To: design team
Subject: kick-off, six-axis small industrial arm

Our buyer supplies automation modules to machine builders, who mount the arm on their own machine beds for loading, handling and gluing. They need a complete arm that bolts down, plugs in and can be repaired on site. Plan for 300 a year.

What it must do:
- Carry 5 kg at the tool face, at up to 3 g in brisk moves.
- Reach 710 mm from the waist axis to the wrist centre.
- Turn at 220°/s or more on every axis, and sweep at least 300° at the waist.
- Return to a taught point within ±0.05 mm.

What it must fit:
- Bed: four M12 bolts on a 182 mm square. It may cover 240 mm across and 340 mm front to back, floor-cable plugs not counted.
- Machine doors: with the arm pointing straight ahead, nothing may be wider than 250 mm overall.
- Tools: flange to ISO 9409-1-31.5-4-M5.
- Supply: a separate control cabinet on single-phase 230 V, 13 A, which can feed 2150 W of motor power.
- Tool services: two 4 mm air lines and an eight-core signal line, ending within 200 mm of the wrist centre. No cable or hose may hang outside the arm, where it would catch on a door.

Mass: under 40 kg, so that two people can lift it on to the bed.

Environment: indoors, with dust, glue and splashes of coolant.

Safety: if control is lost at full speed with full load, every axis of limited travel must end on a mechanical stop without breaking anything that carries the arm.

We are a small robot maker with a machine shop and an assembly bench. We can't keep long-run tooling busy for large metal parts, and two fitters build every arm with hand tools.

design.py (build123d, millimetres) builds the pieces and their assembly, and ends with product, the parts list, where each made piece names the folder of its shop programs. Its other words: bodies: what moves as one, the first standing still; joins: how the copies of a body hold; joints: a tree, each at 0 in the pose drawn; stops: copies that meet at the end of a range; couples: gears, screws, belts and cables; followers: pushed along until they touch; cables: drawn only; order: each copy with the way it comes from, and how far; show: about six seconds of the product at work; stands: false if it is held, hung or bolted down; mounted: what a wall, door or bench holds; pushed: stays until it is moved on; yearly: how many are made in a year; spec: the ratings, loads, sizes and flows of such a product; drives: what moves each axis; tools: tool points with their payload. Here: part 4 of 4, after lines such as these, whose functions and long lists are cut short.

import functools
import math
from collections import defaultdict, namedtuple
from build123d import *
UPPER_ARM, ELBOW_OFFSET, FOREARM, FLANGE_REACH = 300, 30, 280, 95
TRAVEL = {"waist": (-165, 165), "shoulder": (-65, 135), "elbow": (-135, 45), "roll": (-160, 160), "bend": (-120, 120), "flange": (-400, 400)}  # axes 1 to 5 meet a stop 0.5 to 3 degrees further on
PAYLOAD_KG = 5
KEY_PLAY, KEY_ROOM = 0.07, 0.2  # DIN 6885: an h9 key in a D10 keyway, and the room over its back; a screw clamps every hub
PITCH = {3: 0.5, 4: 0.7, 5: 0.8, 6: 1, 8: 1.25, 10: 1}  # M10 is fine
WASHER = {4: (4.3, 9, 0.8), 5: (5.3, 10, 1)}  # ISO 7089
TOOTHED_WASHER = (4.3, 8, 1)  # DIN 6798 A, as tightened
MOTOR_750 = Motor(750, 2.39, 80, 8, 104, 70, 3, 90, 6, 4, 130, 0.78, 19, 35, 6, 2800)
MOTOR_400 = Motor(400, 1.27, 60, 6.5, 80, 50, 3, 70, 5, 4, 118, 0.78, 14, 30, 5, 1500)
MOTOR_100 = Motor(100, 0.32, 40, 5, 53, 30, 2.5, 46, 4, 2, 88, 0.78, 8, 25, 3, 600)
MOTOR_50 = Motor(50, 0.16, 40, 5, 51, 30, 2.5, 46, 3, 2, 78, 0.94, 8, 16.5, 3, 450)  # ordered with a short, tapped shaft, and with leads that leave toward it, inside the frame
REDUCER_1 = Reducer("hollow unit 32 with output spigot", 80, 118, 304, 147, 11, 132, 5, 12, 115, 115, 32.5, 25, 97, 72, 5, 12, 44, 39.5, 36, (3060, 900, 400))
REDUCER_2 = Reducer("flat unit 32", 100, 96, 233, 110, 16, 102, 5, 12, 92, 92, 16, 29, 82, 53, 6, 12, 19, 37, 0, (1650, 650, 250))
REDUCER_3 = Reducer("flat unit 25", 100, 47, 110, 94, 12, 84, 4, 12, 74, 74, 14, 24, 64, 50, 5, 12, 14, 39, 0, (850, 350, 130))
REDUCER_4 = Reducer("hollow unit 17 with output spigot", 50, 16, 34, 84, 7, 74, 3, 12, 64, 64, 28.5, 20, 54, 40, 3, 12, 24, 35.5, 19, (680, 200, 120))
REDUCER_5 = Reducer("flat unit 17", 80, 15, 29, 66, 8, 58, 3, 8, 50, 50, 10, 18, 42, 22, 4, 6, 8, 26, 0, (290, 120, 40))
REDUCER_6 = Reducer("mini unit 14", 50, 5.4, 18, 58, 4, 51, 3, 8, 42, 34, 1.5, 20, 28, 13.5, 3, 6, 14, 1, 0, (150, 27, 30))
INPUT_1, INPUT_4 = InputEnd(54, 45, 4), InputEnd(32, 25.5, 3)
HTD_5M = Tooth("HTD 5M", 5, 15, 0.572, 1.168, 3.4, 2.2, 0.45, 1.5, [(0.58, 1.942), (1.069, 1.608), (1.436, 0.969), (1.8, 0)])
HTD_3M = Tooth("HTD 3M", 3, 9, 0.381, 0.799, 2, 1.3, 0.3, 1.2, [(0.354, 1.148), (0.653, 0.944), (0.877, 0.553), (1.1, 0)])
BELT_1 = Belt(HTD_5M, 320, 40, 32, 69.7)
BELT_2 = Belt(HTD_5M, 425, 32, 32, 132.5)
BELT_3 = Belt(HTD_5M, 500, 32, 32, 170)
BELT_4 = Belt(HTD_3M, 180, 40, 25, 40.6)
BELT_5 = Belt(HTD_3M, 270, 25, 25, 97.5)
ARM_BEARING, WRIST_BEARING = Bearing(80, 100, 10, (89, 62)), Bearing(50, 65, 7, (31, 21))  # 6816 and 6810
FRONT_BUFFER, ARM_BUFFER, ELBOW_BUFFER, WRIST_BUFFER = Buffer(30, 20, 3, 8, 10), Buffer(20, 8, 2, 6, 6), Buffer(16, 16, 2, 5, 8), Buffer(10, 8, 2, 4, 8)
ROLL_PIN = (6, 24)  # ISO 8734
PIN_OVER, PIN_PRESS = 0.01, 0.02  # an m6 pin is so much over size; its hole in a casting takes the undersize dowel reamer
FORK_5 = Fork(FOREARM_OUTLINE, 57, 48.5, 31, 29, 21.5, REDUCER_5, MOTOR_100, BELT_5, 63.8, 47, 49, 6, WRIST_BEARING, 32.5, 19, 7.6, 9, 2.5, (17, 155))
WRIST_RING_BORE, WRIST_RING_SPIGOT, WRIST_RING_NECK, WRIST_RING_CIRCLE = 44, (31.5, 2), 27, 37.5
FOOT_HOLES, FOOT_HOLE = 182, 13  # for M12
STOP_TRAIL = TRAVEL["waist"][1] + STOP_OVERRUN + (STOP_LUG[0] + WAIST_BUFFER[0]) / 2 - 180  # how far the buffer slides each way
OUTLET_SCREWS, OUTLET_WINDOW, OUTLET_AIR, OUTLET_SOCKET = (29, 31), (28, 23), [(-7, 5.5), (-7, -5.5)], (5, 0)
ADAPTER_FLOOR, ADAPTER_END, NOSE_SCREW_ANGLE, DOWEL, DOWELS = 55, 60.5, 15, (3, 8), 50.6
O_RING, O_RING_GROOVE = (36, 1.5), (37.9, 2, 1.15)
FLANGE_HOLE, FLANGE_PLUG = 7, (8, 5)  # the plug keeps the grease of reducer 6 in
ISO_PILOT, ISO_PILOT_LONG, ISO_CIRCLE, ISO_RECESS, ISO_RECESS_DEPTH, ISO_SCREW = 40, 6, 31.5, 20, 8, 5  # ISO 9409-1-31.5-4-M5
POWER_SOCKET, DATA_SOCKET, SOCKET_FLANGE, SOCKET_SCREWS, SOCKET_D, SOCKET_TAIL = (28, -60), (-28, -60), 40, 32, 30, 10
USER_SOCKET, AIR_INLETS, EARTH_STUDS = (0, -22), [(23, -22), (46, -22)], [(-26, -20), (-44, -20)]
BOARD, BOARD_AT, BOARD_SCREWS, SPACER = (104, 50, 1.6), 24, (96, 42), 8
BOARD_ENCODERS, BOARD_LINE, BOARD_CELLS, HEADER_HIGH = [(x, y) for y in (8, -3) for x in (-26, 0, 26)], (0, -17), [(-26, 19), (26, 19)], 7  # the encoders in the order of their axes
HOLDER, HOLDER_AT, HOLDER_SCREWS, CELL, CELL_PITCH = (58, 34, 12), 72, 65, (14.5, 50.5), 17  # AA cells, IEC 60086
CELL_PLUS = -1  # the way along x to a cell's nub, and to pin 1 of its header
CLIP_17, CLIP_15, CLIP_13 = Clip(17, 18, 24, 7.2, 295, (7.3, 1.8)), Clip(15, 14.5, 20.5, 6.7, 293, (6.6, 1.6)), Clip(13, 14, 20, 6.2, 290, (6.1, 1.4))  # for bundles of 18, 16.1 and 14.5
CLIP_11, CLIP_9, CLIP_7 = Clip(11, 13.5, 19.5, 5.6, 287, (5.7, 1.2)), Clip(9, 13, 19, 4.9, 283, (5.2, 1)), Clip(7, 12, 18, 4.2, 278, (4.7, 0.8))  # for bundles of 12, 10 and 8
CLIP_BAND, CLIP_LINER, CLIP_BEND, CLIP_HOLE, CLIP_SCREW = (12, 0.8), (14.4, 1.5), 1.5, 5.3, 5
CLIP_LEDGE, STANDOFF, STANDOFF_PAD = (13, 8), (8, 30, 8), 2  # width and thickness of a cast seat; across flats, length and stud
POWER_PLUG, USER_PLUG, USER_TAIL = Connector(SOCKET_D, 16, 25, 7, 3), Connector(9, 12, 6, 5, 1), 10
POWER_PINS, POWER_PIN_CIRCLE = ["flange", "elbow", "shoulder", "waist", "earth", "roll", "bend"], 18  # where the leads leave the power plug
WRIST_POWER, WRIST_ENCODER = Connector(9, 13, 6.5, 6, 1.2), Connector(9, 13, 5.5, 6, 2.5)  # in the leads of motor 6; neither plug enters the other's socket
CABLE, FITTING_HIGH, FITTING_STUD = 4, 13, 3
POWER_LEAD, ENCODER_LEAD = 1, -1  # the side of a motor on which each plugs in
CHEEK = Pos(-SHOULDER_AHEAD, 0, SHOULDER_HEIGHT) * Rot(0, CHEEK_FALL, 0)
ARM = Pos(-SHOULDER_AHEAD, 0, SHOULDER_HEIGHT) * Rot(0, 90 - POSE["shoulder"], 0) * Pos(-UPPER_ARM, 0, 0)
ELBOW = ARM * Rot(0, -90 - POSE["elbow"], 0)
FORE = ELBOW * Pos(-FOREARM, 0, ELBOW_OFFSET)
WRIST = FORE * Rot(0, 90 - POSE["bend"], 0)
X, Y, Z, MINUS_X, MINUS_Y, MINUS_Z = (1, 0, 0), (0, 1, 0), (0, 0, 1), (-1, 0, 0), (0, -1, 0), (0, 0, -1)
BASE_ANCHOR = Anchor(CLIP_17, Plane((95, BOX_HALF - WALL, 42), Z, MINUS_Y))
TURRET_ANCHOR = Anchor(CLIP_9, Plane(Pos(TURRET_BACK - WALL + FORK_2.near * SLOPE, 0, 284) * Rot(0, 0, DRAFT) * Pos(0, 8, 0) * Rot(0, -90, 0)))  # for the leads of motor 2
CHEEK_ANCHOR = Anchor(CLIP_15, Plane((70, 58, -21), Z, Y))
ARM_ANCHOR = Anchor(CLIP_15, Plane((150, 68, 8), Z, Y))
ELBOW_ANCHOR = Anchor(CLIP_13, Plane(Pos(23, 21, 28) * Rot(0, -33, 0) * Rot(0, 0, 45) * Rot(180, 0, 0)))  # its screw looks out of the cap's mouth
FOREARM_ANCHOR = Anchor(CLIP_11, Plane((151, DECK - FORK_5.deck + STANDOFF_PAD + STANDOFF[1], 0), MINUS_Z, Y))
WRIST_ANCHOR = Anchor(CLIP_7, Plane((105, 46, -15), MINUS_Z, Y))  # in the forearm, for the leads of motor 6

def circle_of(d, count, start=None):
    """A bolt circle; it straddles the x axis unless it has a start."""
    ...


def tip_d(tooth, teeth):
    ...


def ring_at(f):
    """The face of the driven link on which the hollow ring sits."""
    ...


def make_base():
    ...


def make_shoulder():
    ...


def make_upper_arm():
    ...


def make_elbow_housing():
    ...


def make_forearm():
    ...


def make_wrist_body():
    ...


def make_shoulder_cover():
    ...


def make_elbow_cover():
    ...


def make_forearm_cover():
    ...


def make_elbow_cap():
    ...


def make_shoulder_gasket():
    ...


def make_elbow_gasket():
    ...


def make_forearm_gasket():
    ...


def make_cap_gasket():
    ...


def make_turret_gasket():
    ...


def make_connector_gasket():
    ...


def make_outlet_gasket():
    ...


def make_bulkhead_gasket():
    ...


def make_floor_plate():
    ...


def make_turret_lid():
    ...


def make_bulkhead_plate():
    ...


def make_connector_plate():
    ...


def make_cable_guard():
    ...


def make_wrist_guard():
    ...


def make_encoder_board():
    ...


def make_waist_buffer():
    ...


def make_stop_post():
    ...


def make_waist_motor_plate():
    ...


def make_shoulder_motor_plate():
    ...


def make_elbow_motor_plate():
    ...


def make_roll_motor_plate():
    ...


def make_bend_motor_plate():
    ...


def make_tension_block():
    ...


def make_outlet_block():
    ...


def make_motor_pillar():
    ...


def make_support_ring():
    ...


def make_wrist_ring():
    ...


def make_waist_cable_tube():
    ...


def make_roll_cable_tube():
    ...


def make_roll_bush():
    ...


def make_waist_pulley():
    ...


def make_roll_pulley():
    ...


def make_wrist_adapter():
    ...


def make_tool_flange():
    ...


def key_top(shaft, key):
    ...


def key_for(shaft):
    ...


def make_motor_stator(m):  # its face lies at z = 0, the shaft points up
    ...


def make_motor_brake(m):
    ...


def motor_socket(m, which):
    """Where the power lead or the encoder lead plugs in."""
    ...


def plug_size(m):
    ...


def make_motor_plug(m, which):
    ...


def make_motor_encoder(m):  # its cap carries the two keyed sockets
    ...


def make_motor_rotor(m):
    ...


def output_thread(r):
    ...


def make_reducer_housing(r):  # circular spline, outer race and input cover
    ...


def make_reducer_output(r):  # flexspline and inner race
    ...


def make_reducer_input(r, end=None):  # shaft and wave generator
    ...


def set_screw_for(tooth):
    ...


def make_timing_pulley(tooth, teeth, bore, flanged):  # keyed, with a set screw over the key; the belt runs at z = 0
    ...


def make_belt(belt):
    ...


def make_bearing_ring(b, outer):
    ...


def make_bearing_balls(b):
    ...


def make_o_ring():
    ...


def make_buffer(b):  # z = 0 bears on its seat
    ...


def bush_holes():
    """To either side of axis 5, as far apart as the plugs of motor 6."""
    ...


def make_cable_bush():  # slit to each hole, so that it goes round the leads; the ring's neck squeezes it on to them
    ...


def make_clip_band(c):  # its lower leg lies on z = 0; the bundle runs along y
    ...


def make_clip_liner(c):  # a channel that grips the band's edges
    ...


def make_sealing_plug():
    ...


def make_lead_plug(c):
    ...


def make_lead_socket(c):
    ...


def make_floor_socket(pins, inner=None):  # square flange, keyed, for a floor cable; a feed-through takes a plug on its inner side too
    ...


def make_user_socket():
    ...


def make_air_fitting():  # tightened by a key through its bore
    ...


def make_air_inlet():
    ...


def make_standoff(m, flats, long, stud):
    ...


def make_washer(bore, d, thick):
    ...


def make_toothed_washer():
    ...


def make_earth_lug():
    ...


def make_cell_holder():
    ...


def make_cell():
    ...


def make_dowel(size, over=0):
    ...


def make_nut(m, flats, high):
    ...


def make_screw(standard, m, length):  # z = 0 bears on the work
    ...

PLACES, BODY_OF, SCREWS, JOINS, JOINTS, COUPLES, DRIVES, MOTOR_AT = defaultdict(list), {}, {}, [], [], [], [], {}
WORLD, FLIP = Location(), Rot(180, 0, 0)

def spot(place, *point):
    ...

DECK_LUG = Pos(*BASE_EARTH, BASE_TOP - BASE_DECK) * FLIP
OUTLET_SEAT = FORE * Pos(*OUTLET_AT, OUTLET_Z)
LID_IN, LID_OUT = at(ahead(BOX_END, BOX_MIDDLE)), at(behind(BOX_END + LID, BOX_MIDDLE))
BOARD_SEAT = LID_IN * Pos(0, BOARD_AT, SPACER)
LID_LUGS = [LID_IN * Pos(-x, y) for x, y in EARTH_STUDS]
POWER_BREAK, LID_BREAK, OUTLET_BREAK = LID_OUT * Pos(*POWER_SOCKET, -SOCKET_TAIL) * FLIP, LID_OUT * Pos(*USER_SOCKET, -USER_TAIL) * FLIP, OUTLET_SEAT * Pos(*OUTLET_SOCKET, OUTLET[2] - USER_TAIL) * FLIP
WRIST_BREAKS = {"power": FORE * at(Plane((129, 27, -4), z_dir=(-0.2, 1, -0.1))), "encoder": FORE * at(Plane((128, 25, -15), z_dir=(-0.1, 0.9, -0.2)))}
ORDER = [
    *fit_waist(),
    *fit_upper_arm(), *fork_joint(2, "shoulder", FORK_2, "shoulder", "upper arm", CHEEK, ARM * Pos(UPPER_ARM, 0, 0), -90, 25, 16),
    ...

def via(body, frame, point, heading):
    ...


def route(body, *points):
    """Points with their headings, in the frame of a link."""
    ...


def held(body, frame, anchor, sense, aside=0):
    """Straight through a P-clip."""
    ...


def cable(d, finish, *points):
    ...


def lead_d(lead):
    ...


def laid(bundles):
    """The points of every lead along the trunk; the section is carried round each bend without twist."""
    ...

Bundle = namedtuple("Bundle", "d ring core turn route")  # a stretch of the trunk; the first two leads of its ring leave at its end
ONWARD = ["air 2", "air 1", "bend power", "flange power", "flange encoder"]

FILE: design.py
BUNDLES = [
    Bundle(18, ["shoulder power", "shoulder encoder", *ONWARD, "bend encoder", "elbow power", "elbow encoder"], ["user", "roll power", "roll encoder"], 265, [  # round motor 1 and up the tube, where it is free to twist
        *held("base", WORLD, BASE_ANCHOR, 1), *route("base", ((10, 15, 55), (-0.8, -0.6, 1)), ((0, 0, 125), Z)), *route("shoulder", ((0, 0, 256), Z))]),
    Bundle(16.1, ["elbow power", "elbow encoder", "user", *ONWARD, "bend encoder"], ["roll encoder", "roll power"], 185, [  # under the far cover, through the ring of axis 2 and round motor 3
        *route("shoulder", ((8, 24, 287), (0.2, 1, 0.2))), via("shoulder", CHEEK, (142, 79, -26), (-1, 0.2, 0)), *held("shoulder", CHEEK, CHEEK_ANCHOR, -1),
        via("shoulder", CHEEK, (23, 72, -12), (-1, -0.3, 0.4)), via("shoulder", CHEEK, (0, 38, 0), MINUS_Y),
        *route("upper arm", ((291, -1, 0), (-1, -1, 0)), ((258, -12, 1), MINUS_X), ((208, 36, 13), (-0.1, 1, 0.1))), *held("upper arm", ARM, ARM_ANCHOR, -1)]),
    Bundle(14.5, ["roll power", "roll encoder", "user", *ONWARD], ["bend encoder"], 185, [  # in a slack bow under the far cover, and through the ring of axis 3
        *route("upper arm", ((110, 80, -5), (-1, 0.1, -0.6)), ((72, 83, -20), (-1, 0.1, 0)), ((23, 87, -9), (-0.9, -0.1, 0.4)), ((0, 63, 0), MINUS_Y)),
        *held("elbow", ELBOW, ELBOW_ANCHOR, 1)]),
    Bundle(12, ["user", *ONWARD], ["bend encoder"], 225, [  # in a slack loop over motor 4, and straight through the tube of axis 4
        *route("elbow", ((33, -3, 31), (-0.4, -0.9, 0.4)), ((14, -15, 35), MINUS_X), ((-21, 0, ELBOW_OFFSET), MINUS_X)), *held("forearm", FORE, FOREARM_ANCHOR, 1)]),
]
TRUNK = laid(BUNDLES)


def plug(name, which, side=MINUS_X):
    """The end of a motor's power lead or encoder lead, which enters its plug this way."""
    m, place = MOTOR_AT[name]
    half = plug_size(m) / 2
    middle = motor_socket(m, which) - Vector(half.X, 0, 0)
    return via(next(joint["on"] for joint in JOINTS if joint["name"] == name), place, middle - Vector(*(h * s for h, s in zip(half, side))), side)


def plug_end(body, place, c, pin=(0, 0), sense=1):
    """Where a lead leaves a round plug, or enters it."""
    return via(body, place, (*pin, c.long), (0, 0, sense))


def power_pin(lead):
    return plug_end("base", POWER_BREAK, POWER_PLUG, circle_of(POWER_PIN_CIRCLE, len(POWER_PINS), 0)[POWER_PINS.index(lead)])


def header(place, heading=Z):
    return via("base", BOARD_SEAT, (*place, BOARD[2] + HEADER_HIGH), heading)


def from_lid(name, kind, *points):
    """A motor's lead: from the power plug, or from the header that has its axis's number, along the trunk and on."""
    start = power_pin(name) if kind == "power" else header(BOARD_ENCODERS[list(TRAVEL).index(name)])
    return cable(lead_d(f"{name} {kind}"), SLEEVES[kind], start, *TRUNK[f"{name} {kind}"], *points)


def power_lead(name, *points, side=MINUS_X):
    return from_lid(name, "power", *points, plug(name, POWER_LEAD, side))


def encoder_lead(name, *points, side=MINUS_X):
    return from_lid(name, "encoder", *points, plug(name, ENCODER_LEAD, side))


def wrist_leads(kind, which, c):
    """A lead of motor 6 up to its connector; and its end, which lies in a slack bow under the far cover and drops straight through the bush."""
    place, aside, (x, y) = WRIST_BREAKS[kind], which * CABLE / 2, bush_holes()[which == ENCODER_LEAD]
    bow = route("forearm", ((62, 54, 8 + aside), (-1, 0.1, 0.2)), ((30, 58, 4 + aside), (-1, 0, -0.2)))
    bush = route("wrist", *[((x, out, -y), MINUS_Y) for out in (FORK_5.bearing_at, ring_at(FORK_5) + 1)])
    return [from_lid("flange", kind, via("forearm", place, (0, 0, -c.long), Z)),
            cable(CABLE, SLEEVES[kind], plug_end("forearm", place, c), *held("forearm", FORE, WRIST_ANCHOR, 1, -aside), *bow, *bush, plug("flange", which, MINUS_Z))]


def air_tube(k, *points):
    return cable(CABLE, "blue plastic", via("base", LID_OUT, (*AIR_INLETS[1 - k], -14), MINUS_Z), *TRUNK[f"air {k + 1}"], *route("forearm", *points), via("forearm", OUTLET_SEAT, (*OUTLET_AIR[k], -FITTING_HIGH), Z))


def cell_lead(k, end):
    """From one end of a cell to its header."""
    x, y = BOARD_CELLS[k]
    return [via("base", LID_IN, (end * (HOLDER[0] / 2 - 2), HOLDER_AT + (k - 0.5) * CELL_PITCH, HOLDER[2]), Z), via("base", LID_IN, (x + 1.25 * end, HOLDER_AT - 19, 28), MINUS_Y), header((x + 1.25 * end, y), MINUS_Z)]


def barrel(lug, heading):
    return via("base", lug, (0, -13, TOOTHED_WASHER[2] + 5), heading)


SLEEVES = {"power": "orange rubber", "encoder": "green rubber"}
CABLES = [
    power_lead("waist"),
    encoder_lead("waist"),
    power_lead("shoulder", *route("shoulder", ((41, -36, 289), (1, 0.2, 0))), *held("shoulder", WORLD, TURRET_ANCHOR, 1, 2), *route("shoulder", ((16, 52, 271), (-1, -0.2, -0.2))), side=MINUS_Y),
    encoder_lead("shoulder", *route("shoulder", ((42, -31, 285), (0.8, 0.2, -0.1))), *held("shoulder", WORLD, TURRET_ANCHOR, 1, -3), *route("shoulder", ((17, 45, 272), (-1, -0.2, -0.1)), ((-59, 24, 269), (-1, 0.2, 0.3)))),
    power_lead("elbow", *route("upper arm", ((124, 61, -13), (0.2, -0.6, -1))), side=Z),
    encoder_lead("elbow", *route("upper arm", ((111, 44, -3), (0, -0.9, -0.5))), side=Y),
    power_lead("roll", *route("elbow", ((39, -4, 20), (0.2, -1, -0.4))), side=MINUS_Y),
    encoder_lead("roll", *route("elbow", ((43, -34, -6), (-0.3, 0.3, -1)))),
    power_lead("bend", *route("forearm", ((113, 4, 34), (-1, 0.5, 1)))),
    encoder_lead("bend", *route("forearm", ((127, 7, 7), (-0.6, 1, 1))), side=Y),
    *wrist_leads("power", POWER_LEAD, WRIST_POWER),
    *wrist_leads("encoder", ENCODER_LEAD, WRIST_ENCODER),
    cable(CABLE, "black rubber", plug_end("base", LID_BREAK, USER_PLUG), *TRUNK["user"], *route("forearm", ((127, -22, -7), (0.2, -1, -0.1)), ((151, -33, 2), (1, 0.9, 0.8))), plug_end("forearm", OUTLET_BREAK, USER_PLUG, sense=-1)),
    air_tube(0, ((131, 0, 18), Z)),
    air_tube(1, ((130, -7, 15), (-0.1, -0.3, 1))),
    cable(6, SLEEVES["encoder"], header(BOARD_LINE), *route("base", ((132, -16, 84), (0, -0.4, -1))), via("base", LID_OUT, (*DATA_SOCKET, -SOCKET_TAIL), Z)),
    *[cable(1.2, colour, *cell_lead(k, end)) for k in range(2) for end, colour in ((CELL_PLUS, "red plastic"), (-CELL_PLUS, "black plastic"))],
    cable(2.5, "yellow plastic", power_pin("earth"), *route("base", ((146, 0, 60), (0, -1, 0.4))), barrel(LID_LUGS[0], MINUS_Z)),
    cable(2.5, "yellow plastic", barrel(LID_LUGS[1], Z), *route("base", ((110, -52, 60), MINUS_X), ((0, -69, 130), Z)), barrel(DECK_LUG, MINUS_Z)),
]


def copies(name, piece):
    return [place * piece for place in PLACES[name]]


if __name__ == "__main__":
    assembly = Compound(children=[
        *copies("Base", make_base()),  # Base
        *copies("Shoulder", make_shoulder()),  # Shoulder
        *copies("Upper arm", make_upper_arm()),  # Upper arm
        *copies("Elbow housing", make_elbow_housing()),  # Elbow housing
        *copies("Forearm", make_forearm()),  # Forearm
        *copies("Wrist body", make_wrist_body()),  # Wrist body
        *copies("Shoulder cover", make_shoulder_cover()),  # Shoulder cover
        *copies("Elbow cover", make_elbow_cover()),  # Elbow cover
        *copies("Forearm cover", make_forearm_cover()),  # Forearm cover
        *copies("Elbow cap", make_elbow_cap()),  # Elbow cap
        *copies("Floor plate", make_floor_plate()),  # Floor plate
        *copies("Connector plate", make_connector_plate()),  # Connector plate
        *copies("Turret lid", make_turret_lid()),  # Turret lid
        *copies("Bulkhead plate", make_bulkhead_plate()),  # Bulkhead plate
        *copies("Shoulder gasket", make_shoulder_gasket()),  # Shoulder gasket
        *copies("Elbow gasket", make_elbow_gasket()),  # Elbow gasket
        *copies("Forearm gasket", make_forearm_gasket()),  # Forearm gasket
        *copies("Cap gasket", make_cap_gasket()),  # Cap gasket
        *copies("Turret gasket", make_turret_gasket()),  # Turret gasket
        *copies("Connector gasket", make_connector_gasket()),  # Connector gasket
        *copies("Outlet gasket", make_outlet_gasket()),  # Outlet gasket
        *copies("Bulkhead gasket", make_bulkhead_gasket()),  # Bulkhead gasket
        *copies("Waist motor plate", make_waist_motor_plate()),  # Waist motor plate
        *copies("Shoulder motor plate", make_shoulder_motor_plate()),  # Shoulder motor plate
        *copies("Elbow motor plate", make_elbow_motor_plate()),  # Elbow motor plate
        *copies("Roll motor plate", make_roll_motor_plate()),  # Roll motor plate
        *copies("Bend motor plate", make_bend_motor_plate()),  # Bend motor plate
        *copies("Tension block", make_tension_block()),  # Tension block
        *copies("Motor pillar", make_motor_pillar()),  # Motor pillar
        *copies("Waist pulley", make_waist_pulley()),  # Waist pulley
        *copies("Roll pulley", make_roll_pulley()),  # Roll pulley
        *copies("Roll cable tube", make_roll_cable_tube()),  # Roll cable tube
        *copies("Outlet block", make_outlet_block()),  # Outlet block
        *copies("Wrist adapter", make_wrist_adapter()),  # Wrist adapter
        *copies("Support ring", make_support_ring()),  # Support ring
        *copies("Wrist ring", make_wrist_ring()),  # Wrist ring
        *copies("Tool flange", make_tool_flange()),  # Tool flange
        *copies("Stop post", make_stop_post()),  # Stop post
        *copies("Waist buffer", make_waist_buffer()),  # Waist buffer
        *copies("Waist cable tube", make_waist_cable_tube()),  # Waist cable tube
        *copies("Roll bush", make_roll_bush()),  # Roll bush
        *copies("Cable guard", make_cable_guard()),  # Cable guard
        *copies("Wrist guard", make_wrist_guard()),  # Wrist guard
        *copies("Encoder board", make_encoder_board()),  # Encoder board
        *copies("Motor 750 W stator", make_motor_stator(MOTOR_750)),  # Motor 750 W stator
        *copies("Motor 750 W brake", make_motor_brake(MOTOR_750)),  # Motor 750 W brake
        *copies("Motor 750 W encoder", make_motor_encoder(MOTOR_750)),  # Motor 750 W encoder
        *copies("Motor 750 W rotor", make_motor_rotor(MOTOR_750)),  # Motor 750 W rotor
        *copies("Motor 750 W plug", make_motor_plug(MOTOR_750, POWER_LEAD)),  # Motor 750 W plug
        *copies("Motor 750 W encoder plug", make_motor_plug(MOTOR_750, ENCODER_LEAD)),  # Motor 750 W encoder plug
        *copies("Motor 400 W stator", make_motor_stator(MOTOR_400)),  # Motor 400 W stator
        *copies("Motor 400 W brake", make_motor_brake(MOTOR_400)),  # Motor 400 W brake
        *copies("Motor 400 W encoder", make_motor_encoder(MOTOR_400)),  # Motor 400 W encoder
        *copies("Motor 400 W rotor", make_motor_rotor(MOTOR_400)),  # Motor 400 W rotor
        *copies("Motor 400 W plug", make_motor_plug(MOTOR_400, POWER_LEAD)),  # Motor 400 W plug
        *copies("Motor 400 W encoder plug", make_motor_plug(MOTOR_400, ENCODER_LEAD)),  # Motor 400 W encoder plug
        *copies("Motor 100 W stator", make_motor_stator(MOTOR_100)),  # Motor 100 W stator
        *copies("Motor 100 W brake", make_motor_brake(MOTOR_100)),  # Motor 100 W brake
        *copies("Motor 100 W encoder", make_motor_encoder(MOTOR_100)),  # Motor 100 W encoder
        *copies("Motor 100 W rotor", make_motor_rotor(MOTOR_100)),  # Motor 100 W rotor
        *copies("Motor 100 W plug", make_motor_plug(MOTOR_100, POWER_LEAD)),  # Motor 100 W plug
        *copies("Motor 100 W encoder plug", make_motor_plug(MOTOR_100, ENCODER_LEAD)),  # Motor 100 W encoder plug
        *copies("Motor 50 W stator", make_motor_stator(MOTOR_50)),  # Motor 50 W stator
        *copies("Motor 50 W brake", make_motor_brake(MOTOR_50)),  # Motor 50 W brake
        *copies("Motor 50 W encoder", make_motor_encoder(MOTOR_50)),  # Motor 50 W encoder
        *copies("Motor 50 W rotor", make_motor_rotor(MOTOR_50)),  # Motor 50 W rotor
        *copies("Motor 50 W plug", make_motor_plug(MOTOR_50, POWER_LEAD)),  # Motor 50 W plug
        *copies("Motor 50 W encoder plug", make_motor_plug(MOTOR_50, ENCODER_LEAD)),  # Motor 50 W encoder plug
        *copies("Reducer 1 housing", make_reducer_housing(REDUCER_1)),  # Reducer 1 housing
        *copies("Reducer 1 output", make_reducer_output(REDUCER_1)),  # Reducer 1 output
        *copies("Reducer 1 input", make_reducer_input(REDUCER_1, INPUT_1)),  # Reducer 1 input
        *copies("Reducer 2 housing", make_reducer_housing(REDUCER_2)),  # Reducer 2 housing
        *copies("Reducer 2 output", make_reducer_output(REDUCER_2)),  # Reducer 2 output
        *copies("Reducer 2 input", make_reducer_input(REDUCER_2)),  # Reducer 2 input
        *copies("Reducer 3 housing", make_reducer_housing(REDUCER_3)),  # Reducer 3 housing
        *copies("Reducer 3 output", make_reducer_output(REDUCER_3)),  # Reducer 3 output
        *copies("Reducer 3 input", make_reducer_input(REDUCER_3)),  # Reducer 3 input
        *copies("Reducer 4 housing", make_reducer_housing(REDUCER_4)),  # Reducer 4 housing
        *copies("Reducer 4 output", make_reducer_output(REDUCER_4)),  # Reducer 4 output
        *copies("Reducer 4 input", make_reducer_input(REDUCER_4, INPUT_4)),  # Reducer 4 input
        *copies("Reducer 5 housing", make_reducer_housing(REDUCER_5)),  # Reducer 5 housing
        *copies("Reducer 5 output", make_reducer_output(REDUCER_5)),  # Reducer 5 output
        *copies("Reducer 5 input", make_reducer_input(REDUCER_5)),  # Reducer 5 input
        *copies("Reducer 6 housing", make_reducer_housing(REDUCER_6)),  # Reducer 6 housing
        *copies("Reducer 6 output", make_reducer_output(REDUCER_6)),  # Reducer 6 output
        *copies("Reducer 6 input", make_reducer_input(REDUCER_6)),  # Reducer 6 input
        *copies("Flanged pulley HTD 5M 32 bore 19", make_timing_pulley(HTD_5M, 32, 19, True)),  # Flanged pulley HTD 5M 32 bore 19
        *copies("Plain pulley HTD 5M 32 bore 19", make_timing_pulley(HTD_5M, 32, 19, False)),  # Plain pulley HTD 5M 32 bore 19
        *copies("Flanged pulley HTD 5M 32 bore 14", make_timing_pulley(HTD_5M, 32, 14, True)),  # Flanged pulley HTD 5M 32 bore 14
        *copies("Plain pulley HTD 5M 32 bore 14", make_timing_pulley(HTD_5M, 32, 14, False)),  # Plain pulley HTD 5M 32 bore 14
        *copies("Flanged pulley HTD 3M 25 bore 8", make_timing_pulley(HTD_3M, 25, 8, True)),  # Flanged pulley HTD 3M 25 bore 8
        *copies("Plain pulley HTD 3M 25 bore 8", make_timing_pulley(HTD_3M, 25, 8, False)),  # Plain pulley HTD 3M 25 bore 8
        *copies("Belt HTD 5M 320", make_belt(BELT_1)),  # Belt HTD 5M 320
        *copies("Belt HTD 5M 425", make_belt(BELT_2)),  # Belt HTD 5M 425
        *copies("Belt HTD 5M 500", make_belt(BELT_3)),  # Belt HTD 5M 500
        *copies("Belt HTD 3M 180", make_belt(BELT_4)),  # Belt HTD 3M 180
        *copies("Belt HTD 3M 270", make_belt(BELT_5)),  # Belt HTD 3M 270
        *copies("Arm bearing outer ring", make_bearing_ring(ARM_BEARING, True)),  # Arm bearing outer ring
        *copies("Arm bearing balls", make_bearing_balls(ARM_BEARING)),  # Arm bearing balls
        *copies("Arm bearing inner ring", make_bearing_ring(ARM_BEARING, False)),  # Arm bearing inner ring
        *copies("Wrist bearing outer ring", make_bearing_ring(WRIST_BEARING, True)),  # Wrist bearing outer ring
        *copies("Wrist bearing balls", make_bearing_balls(WRIST_BEARING)),  # Wrist bearing balls
        *copies("Wrist bearing inner ring", make_bearing_ring(WRIST_BEARING, False)),  # Wrist bearing inner ring
        *copies("O-ring", make_o_ring()),  # O-ring
        *copies("Lock nut", make_nut(4, 7, 2)),  # Lock nut
        *copies("Clip nut", make_nut(CLIP_SCREW, 8, 4.7)),  # Clip nut
        *copies("Panel nut", make_nut(10, 16, 5)),  # Panel nut
        *copies("Dowel", make_dowel(DOWEL)),  # Dowel
        *copies("Roll stop pin", make_dowel(ROLL_PIN, PIN_OVER)),  # Roll stop pin
        *copies("Front buffer", make_buffer(FRONT_BUFFER)),  # Front buffer
        *copies("Arm buffer", make_buffer(ARM_BUFFER)),  # Arm buffer
        *copies("Elbow buffer", make_buffer(ELBOW_BUFFER)),  # Elbow buffer
        *copies("Wrist buffer", make_buffer(WRIST_BUFFER)),  # Wrist buffer
        *copies("Washer M4", make_washer(*WASHER[4])),  # Washer M4
        *copies("Washer M5", make_washer(*WASHER[5])),  # Washer M5

        *copies("Toothed washer", make_toothed_washer()),  # Toothed washer
        *copies("Clip 17 band", make_clip_band(CLIP_17)),  # Clip 17 band
        *copies("Clip 17 liner", make_clip_liner(CLIP_17)),  # Clip 17 liner
        *copies("Clip 15 band", make_clip_band(CLIP_15)),  # Clip 15 band
        *copies("Clip 15 liner", make_clip_liner(CLIP_15)),  # Clip 15 liner
        *copies("Clip 13 band", make_clip_band(CLIP_13)),  # Clip 13 band
        *copies("Clip 13 liner", make_clip_liner(CLIP_13)),  # Clip 13 liner
        *copies("Clip 11 band", make_clip_band(CLIP_11)),  # Clip 11 band
        *copies("Clip 11 liner", make_clip_liner(CLIP_11)),  # Clip 11 liner
        *copies("Clip 9 band", make_clip_band(CLIP_9)),  # Clip 9 band
        *copies("Clip 9 liner", make_clip_liner(CLIP_9)),  # Clip 9 liner
        *copies("Clip 7 band", make_clip_band(CLIP_7)),  # Clip 7 band
        *copies("Clip 7 liner", make_clip_liner(CLIP_7)),  # Clip 7 liner
        *copies("Clip standoff", make_standoff(CLIP_SCREW, *STANDOFF)),  # Clip standoff
        *copies("Cable bush", make_cable_bush()),  # Cable bush
        *copies("Sealing plug", make_sealing_plug()),  # Sealing plug
        *copies("Power socket", make_floor_socket(36, POWER_PLUG)),  # Power socket
        *copies("Data socket", make_floor_socket(18)),  # Data socket
        *copies("User socket", make_user_socket()),  # User socket
        *copies("Power plug", make_lead_plug(POWER_PLUG)),  # Power plug
        *copies("User plug", make_lead_plug(USER_PLUG)),  # User plug
        *copies("Wrist power socket", make_lead_socket(WRIST_POWER)),  # Wrist power socket
        *copies("Wrist power plug", make_lead_plug(WRIST_POWER)),  # Wrist power plug
        *copies("Wrist encoder socket", make_lead_socket(WRIST_ENCODER)),  # Wrist encoder socket
        *copies("Wrist encoder plug", make_lead_plug(WRIST_ENCODER)),  # Wrist encoder plug
        *copies("Air fitting", make_air_fitting()),  # Air fitting
        *copies("Air inlet", make_air_inlet()),  # Air inlet
        *copies("Board spacer", make_standoff(3, 5.5, SPACER, 4)),  # Board spacer
        *copies("Earth lug", make_earth_lug()),  # Earth lug
        *copies("Cell holder", make_cell_holder()),  # Cell holder
        *copies("Cell", make_cell()),  # Cell
        *copies("Sunk screw M4x12", make_screw("ISO10642", 4, 12)),  # Sunk screw M4x12
        *copies("Sunk screw M4x25", make_screw("ISO10642", 4, 25)),  # Sunk screw M4x25
        *copies("Sunk screw M5x16", make_screw("ISO10642", 5, 16)),  # Sunk screw M5x16
        *copies("Tension bolt M4x20", make_screw("ISO4017", 4, 20)),  # Tension bolt M4x20
        *copies("Set screw M3x4", make_screw("ISO4026", 3, 4)),  # Set screw M3x4
        *copies("Set screw M4x8", make_screw("ISO4026", 4, 8)),  # Set screw M4x8
        *copies("Screw M3x6", make_screw("ISO4762", 3, 6)),  # Screw M3x6
        *copies("Screw M3x8", make_screw("ISO4762", 3, 8)),  # Screw M3x8
        *copies("Screw M3x10", make_screw("ISO4762", 3, 10)),  # Screw M3x10
        *copies("Screw M3x14", make_screw("ISO4762", 3, 14)),  # Screw M3x14
        *copies("Screw M3x16", make_screw("ISO4762", 3, 16)),  # Screw M3x16
        *copies("Screw M3x25", make_screw("ISO4762", 3, 25)),  # Screw M3x25
        *copies("Screw M4x6", make_screw("ISO4762", 4, 6)),  # Screw M4x6
        *copies("Screw M4x10", make_screw("ISO4762", 4, 10)),  # Screw M4x10
        *copies("Screw M4x14", make_screw("ISO4762", 4, 14)),  # Screw M4x14
        *copies("Screw M4x20", make_screw("ISO4762", 4, 20)),  # Screw M4x20
        *copies("Screw M5x10", make_screw("ISO4762", 5, 10)),  # Screw M5x10
        *copies("Screw M5x14", make_screw("ISO4762", 5, 14)),  # Screw M5x14
        *copies("Screw M5x16", make_screw("ISO4762", 5, 16)),  # Screw M5x16
        *copies("Screw M5x20", make_screw("ISO4762", 5, 20)),  # Screw M5x20
        *copies("Screw M5x25", make_screw("ISO4762", 5, 25)),  # Screw M5x25
        *copies("Screw M6x16", make_screw("ISO4762", 6, 16)),  # Screw M6x16
        *copies("Button screw M3x6", make_screw("ISO7380", 3, 6)),  # Button screw M3x6
        *copies("Button screw M3x8", make_screw("ISO7380", 3, 8)),  # Button screw M3x8
        *copies("Button screw M3x10", make_screw("ISO7380", 3, 10)),  # Button screw M3x10
    ])


# ================================================================ Product
RED, DARK, BLACK_NICKEL = "#e8401c paint", "#38363b paint", "#2b2c2f nickel"
MADE = {  # material and finish
    "Base": ("aluminium A356", DARK),  # the castings are ordered from the foundry in temper T6
    **dict.fromkeys(("Shoulder", "Upper arm", "Elbow housing", "Forearm", "Wrist body"), ("aluminium A356", RED)),
    **dict.fromkeys(("Shoulder cover", "Elbow cover", "Forearm cover", "Elbow cap"), ("ABS", "#38363b plastic")),
    **dict.fromkeys(("Floor plate", "Connector plate"), ("aluminium 5052-H32", DARK)),
    **dict.fromkeys(("Turret lid", "Bulkhead plate"), ("aluminium 5052-H32", RED)),
    **dict.fromkeys((f"{name} gasket" for name in ("Shoulder", "Elbow", "Forearm", "Cap", "Turret", "Connector", "Outlet", "Bulkhead")), ("foam", "black rubber")),  # closed-cell EPDM
    **dict.fromkeys((*(f"{name} motor plate" for name in ("Waist", "Shoulder", "Elbow", "Roll", "Bend")), "Tension block", "Motor pillar", "Roll cable tube", "Stop post"), ("aluminium 6061-T6", "aluminium")),
    **dict.fromkeys(("Waist pulley", "Roll pulley"), ("aluminium 6061-T6", "grey anodised")),
    **dict.fromkeys(("Outlet block", "Wrist adapter"), ("aluminium 6061-T6", "black anodised")),
    **dict.fromkeys(("Support ring", "Wrist ring", "Tool flange"), ("steel C45", "blackened steel")),
    "Waist buffer": ("TPU", "black rubber"),  # polyurethane, 95 Shore A
    **dict.fromkeys(("Waist cable tube", "Roll bush"), ("acetal (POM)", "white plastic")),
    **dict.fromkeys(("Cable guard", "Wrist guard"), ("PA12", "white plastic")),
    "Encoder board": ("FR4", "green"),
}


def thread(m, start, end, male=False):
    return {"male": male, "d": m, "pitch": PITCH[m], "from": [round(v, 3) for v in start], "to": [round(v, 3) for v in end]}


def bought(name, material, finish, grams, *threads, **more):
    return {"bought": name, "material": material, "finish": finish, "grams": round(grams, 1), **({"threads": list(threads)} if threads else {}), **more}


def motor_pieces(m):
    name = f"AC servo motor {m.watts} W 200 V, {m.frame} frame, {m.torque} N m, 6000 rpm at most, with shaft seal, 24 V holding brake and 17-bit multi-turn absolute encoder"
    end, plug_grams = [thread(3, (0, 0, m.reach), (0, 0, m.reach - 7))] * (m is MOTOR_50), m.frame ** 2 * m.length * 6e-6
    return {f"Motor {m.watts} W stator": bought(name, "aluminium", "black paint", 0.52 * m.grams), f"Motor {m.watts} W brake": bought(name, "steel", "grey steel", 0.22 * m.grams),
            f"Motor {m.watts} W encoder": bought(name, "PBT-GF30", "dark grey plastic", 0.06 * m.grams), f"Motor {m.watts} W rotor": bought(name, "steel", "bright steel", 0.2 * m.grams, *end),
            f"Motor {m.watts} W plug": bought(f"keyed and latched angle plug for the power lead of a {m.watts} W servo motor, 250 V, {m.watts // 50 + 2} A peak", "PBT-GF30", "black plastic", plug_grams),
            f"Motor {m.watts} W encoder plug": bought(f"keyed and latched angle plug for the encoder lead of a {m.watts} W servo motor, 30 V, 1 A", "PBT-GF30", "grey plastic", plug_grams)}


def clip_pieces(c):
    name = f"P-clip {c.d} mm, band {CLIP_BAND[0]} wide, rubber-lined steel, M{CLIP_SCREW}"
    return {f"Clip {c.d} band": bought(name, "zinc steel", "zinc steel", c.grams[0]), f"Clip {c.d} liner": bought(name, "rubber", "black rubber", c.grams[1], flexible=True)}


def buffer_piece(b, grams, finish="black rubber"):
    return bought(f"polyurethane stop buffer {b.d} x {b.high}, 90 Shore A, with stud M{b.screw} x {b.stud}", "polyurethane", finish, grams, thread(b.screw, (0, 0, 0), (0, 0, -b.stud), True))


def pin_piece(size):
    return bought(f"hardened dowel pin {size[0]} m6 x {size[1]}, steel, ISO 8734", "hardened steel, 60 HRC", "ground steel", size[0] ** 2 * size[1] * 0.0062)


def standoff_piece(m, long, stud, grams):
    return bought(f"hexagon standoff M{m} x {long}, male-female", "brass", "brass", grams, thread(m, (0, 0, 0), (0, 0, -stud), True), thread(m, (0, 0, long), (0, 0, long - 2 * m)))


def reducer_pieces(number, r, end=None):
    name = f"strain wave reducer, {r.kind}, {r.ratio} to 1, {r.rated} N m" + f", bore {r.bore}" * bool(r.bore)
    output = [thread(r.out_screw, (x, y, r.face), (x, y, r.face - output_thread(r))) for x, y in circle_of(r.out_circle, r.out_screws)]
    shaft = [thread(end.screw, (x, y, -r.reach), (x, y, 4.5 - r.reach)) for x, y in circle_of(end.circle, 6, 0)] if end else []
    return {f"Reducer {number} housing": bought(name, "alloy steel", "blackened steel" if r is REDUCER_6 else "grey steel", r.grams[0]),
            f"Reducer {number} output": bought(name, "bearing steel", "bright steel", r.grams[1], *output), f"Reducer {number} input": bought(name, "alloy steel", "bright steel", r.grams[2], *shaft)}


def pulley_pieces(tooth, teeth, bore, grams):
    over_key = thread(set_screw_for(tooth)[0], (key_top(bore, key_for(bore)) + KEY_ROOM, 0, 0), (tip_d(tooth, teeth) / 2, 0, 0))
    return {f"{kind} pulley {tooth.name} {teeth} bore {bore}": bought(f"timing pulley {tooth.name}, {teeth} teeth, {tooth.width} mm belt, bore {bore}, keyway, {kind.lower()}", "aluminium 6061", "aluminium", share * grams, over_key)
            for kind, share in (("Flanged", 1), ("Plain", 0.93))}


def bearing_pieces(title, b):
    name = f"thin section bearing {b.bore} x {b.d} x {b.width}, radial, sealed"
    return {f"{title} outer ring": bought(name, "bearing steel", "ground steel", 0.8 * b.grams[0]), f"{title} balls": bought(name, "bearing steel", "brass", 0.2 * b.grams[0]),
            f"{title} inner ring": bought(name, "bearing steel", "ground steel", b.grams[1])}


BOUGHT = {
    **{name: entry for m in (MOTOR_750, MOTOR_400, MOTOR_100, MOTOR_50) for name, entry in motor_pieces(m).items()},
    **reducer_pieces(1, REDUCER_1, INPUT_1), **reducer_pieces(2, REDUCER_2), **reducer_pieces(3, REDUCER_3),
    **reducer_pieces(4, REDUCER_4, INPUT_4), **reducer_pieces(5, REDUCER_5), **reducer_pieces(6, REDUCER_6),
    **pulley_pieces(HTD_5M, 32, 19, 80), **pulley_pieces(HTD_5M, 32, 14, 87), **pulley_pieces(HTD_3M, 25, 8, 13),
    **{f"Belt {b.tooth.name} {b.length}": bought(f"timing belt {b.tooth.name}, {b.tooth.width} wide, endless, {b.length} long", "rubber", "black rubber", b.length * b.tooth.width * b.tooth.pitch * 0.0007, flexible=True)
       for b in (BELT_1, BELT_2, BELT_3, BELT_4, BELT_5)},
    **bearing_pieces("Arm bearing", ARM_BEARING), **bearing_pieces("Wrist bearing", WRIST_BEARING),
    "O-ring": {"bought": f"ORING {O_RING[0]}x{O_RING[1]}", "material": "rubber NBR"},
    "Lock nut": {"bought": "ISO4035 M4", "finish": "blackened steel"},
    "Clip nut": {"bought": f"ISO4032 M{CLIP_SCREW}", "finish": "blackened steel"},
    "Panel nut": {"bought": "ISO4035 M10x1"},
    "Dowel": {"bought": f"ISO2338 {DOWEL[0]}x{DOWEL[1]}"},
    "Roll stop pin": pin_piece(ROLL_PIN),
    "Front buffer": buffer_piece(FRONT_BUFFER, 30, "#d8401c plastic"),
    "Arm buffer": buffer_piece(ARM_BUFFER, 7),
    "Elbow buffer": buffer_piece(ELBOW_BUFFER, 7),
    "Wrist buffer": buffer_piece(WRIST_BUFFER, 2),
    **{f"Washer M{m}": {"bought": f"ISO7089 M{m}", "finish": "blackened steel"} for m in WASHER},
    "Toothed washer": bought("serrated lock washer DIN 6798 A 4.3", "spring steel", "zinc steel", 0.2),
    **{name: entry for c in (CLIP_17, CLIP_15, CLIP_13, CLIP_11, CLIP_9, CLIP_7) for name, entry in clip_pieces(c).items()},
    "Clip standoff": standoff_piece(CLIP_SCREW, *STANDOFF[1:], 14),
    "Cable bush": bought(f"split rubber cable bush for a bore of {WRIST_RING_NECK}, two leads of {CABLE}", "rubber NBR", "black rubber", 4),
    "Sealing plug": bought(f"rubber sealing plug {FLANGE_PLUG[0]} x {FLANGE_PLUG[1]}", "rubber NBR", "black rubber", 0.3),
    "Power socket": bought("flange feed-through connector, 36 pins, 400 V, 10 A steady and 20 A for a second, keyed, for motor power and brakes", "zinc", "nickel", 75),
    "Power plug": bought("keyed and latched cable plug for the feed-through, 36 pins, 400 V, 10 A steady and 20 A for a second, earth first", "PBT-GF30", "black plastic", 25),
    "Data socket": bought("flange connector, 18 pins, 60 V 3 A, keyed, for encoder data", "zinc", "nickel", 65),
    "User socket": bought("panel feed-through connector M8, 8 pins, 30 V 1.5 A, thread M10 x 1", "brass", BLACK_NICKEL, 9, thread(10, (0, 0, 0), (0, 0, -USER_TAIL), True)),
    "User plug": bought("keyed snap-in cable plug, 8 pins, 30 V 1.5 A", "PBT-GF30", "black plastic", 2),
    **{f"Wrist power {half}": bought("keyed and latched in-line connector, 6 pins, 250 V, 3 A", "PBT-GF30", "black plastic", 2) for half in ("socket", "plug")},
    **{f"Wrist encoder {half}": bought("keyed and latched in-line connector, 6 pins and screen, 30 V, 1 A", "PBT-GF30", "grey plastic", 2) for half in ("socket", "plug")},
    "Air fitting": bought(f"miniature push-in pneumatic fitting M5 with inner hexagon and sealing ring, stud {FITTING_STUD} long, 4 mm tube, 10 bar", "brass", BLACK_NICKEL, 3, thread(5, (0, 0, 0), (0, 0, -FITTING_STUD), True)),
    "Air inlet": bought("push-in bulkhead union M10 x 1, 4 mm tube, 10 bar", "brass", "nickel", 14, thread(10, (0, 0, 0), (0, 0, -14), True)),
    "Board spacer": standoff_piece(3, SPACER, 4, 1.5),
    "Earth lug": bought("ring terminal M4, 1.5 mm2", "copper", "tin", 1.5),
    "Cell holder": bought("battery holder 2 x AA, each cell with its own leads", "PP", "black plastic", 12),
    "Cell": bought("lithium thionyl chloride primary cell AA, ER14505, 3.6 V", "steel", "purple plastic", 18),
    **{name: {"bought": f"{standard} M{m}x{length}", "finish": "blackened steel"} for name, (standard, m, length) in SCREWS.items()},
}
LINKS = ["base", "shoulder", "upper arm", "elbow", "forearm", "wrist", "flange"]

product = {
    "name": "Six-axis industrial arm, 5 kg, 710 mm",
    "yearly": 300,
    "pieces": {**{name: {"folder": name.lower().replace(" ", "_"), "material": material, "finish": finish} for name, (material, finish) in MADE.items()}, **BOUGHT},
    "bodies": {body: [copy for copy, on in BODY_OF.items() if on == body] for body in dict.fromkeys([*LINKS, *BODY_OF.values()])},
    "joins": JOINS,
    "joints": JOINTS,
    "stops": [{"joint": "waist buffer", "at": s * STOP_TRAIL, "between": ["Waist buffer-1", f"Stop post-{k}"]} for k, s in ((1, 1), (2, -1))],
    "followers": [{"joint": "waist buffer", "between": ["Waist buffer-1", "Shoulder-1"], "pushed": True}],
    "couples": COUPLES,
    "drives": DRIVES,
    "tools": [{"on": "Tool flange-1", "at": spot(WRIST, 0, 0, -FLANGE_REACH), "payload_kg": PAYLOAD_KG}],
    # Supply: the cabinet takes 230 V, 13 A and holds the six servo drives. Rails that reach the arm:
    #   200 V three-phase from each drive, through the power socket (18 pins for phases, 12 for brakes, 6 joined for earth; 5 A rated and 15 A for a second on axes 1 and 2, 2.8 and 8.4 A on axis 3, 1.1 and 3.3 A on axes 4 and 5, 0.6 and 1.8 A on axis 6)
    #   24 V, 2.2 A for the six brakes, each from its drive's brake output, through the power socket
    #   5 V, 0.9 A for the six encoders, fused at 1.5 A in the cabinet, through the data socket and the encoder board
    #   3.3 V, 0.3 mA from the two 3.6 V cells, through the board's Schottky diodes and 100 ohms against a short, which keeps the encoders' turn counts while the cabinet is off
    #   24 V, 1.5 A and air at 6 bar for the tool, from the rear lid to the outlet block
    # Each motor has an orange lead (three phases, earth and the brake pair) and a green one (5 V, backup and the RS-485 pair) from the header with its axis's number; their plugs don't interchange.
    # Inside the arm a lead is no jacketed cable but fine-stranded ETFE cores, loose in a braided sleeve so that they twist: six of 0.34 mm2 and 1.15 across in a power lead of 4, screened pairs in an encoder lead.
    # The yellow wires earth the lid and the base, each lug on a screw of its own; each moving link is earthed through the lead of the motor that it carries (0.08 ohm to the wrist), across bare seats.
    # Every lead ends in a plug at both ends, so that the harness is fitted as a tested unit; the ends of motor 6's leads stay on the motor, and plug in under the forearm's far cover.
    # It passes through the belts of axes 1 and 4. For belt 1 it is unplugged from the rear lid; for belt 4 in the forearm, and drawn out of the roll tube: air tubes first, then the slim round plugs.
    # The stop buttons on cabinet and pendant cut the drives' torque and the brake rail on two channels, and the brakes fall in.
    "cables": CABLES,
    "order": ORDER,
    "show": [
        {"move": {"waist": 45, "shoulder": 30, "elbow": 15, "bend": -36, "flange": 90}, "seconds": 1.2},
        {"move": {"shoulder": 52, "elbow": 12, "bend": -55}, "seconds": 0.6},
        {"move": {"shoulder": 10, "elbow": 5, "bend": -6}, "seconds": 0.7},
        {"move": {"waist": -125, "shoulder": -15, "elbow": -5, "roll": 90, "bend": -30, "flange": -180}, "seconds": 1.5},
        {"move": {"shoulder": 30, "elbow": -27, "roll": 0, "bend": -81, "flange": 180}, "seconds": 1},
        {"move": {"waist": 0, "shoulder": 0, "elbow": 0, "bend": 0, "flange": 0}, "seconds": 1.3},
    ],
    "stands": False,
    "mounted": ["Base-1"],
    "spec": {"grams": 35000, "volts": 230, "watts": 2150,
             "loads": [{"on": "Tool flange-1", "newtons": round(3 * 9.81 * PAYLOAD_KG), "way": [0, 0, -1]}],  # the payload at 3 g
             "mates": [["Base-1", f"holes {FOOT_HOLES}"], ["Tool flange-1", f"PCD {ISO_CIRCLE}"]]},
}
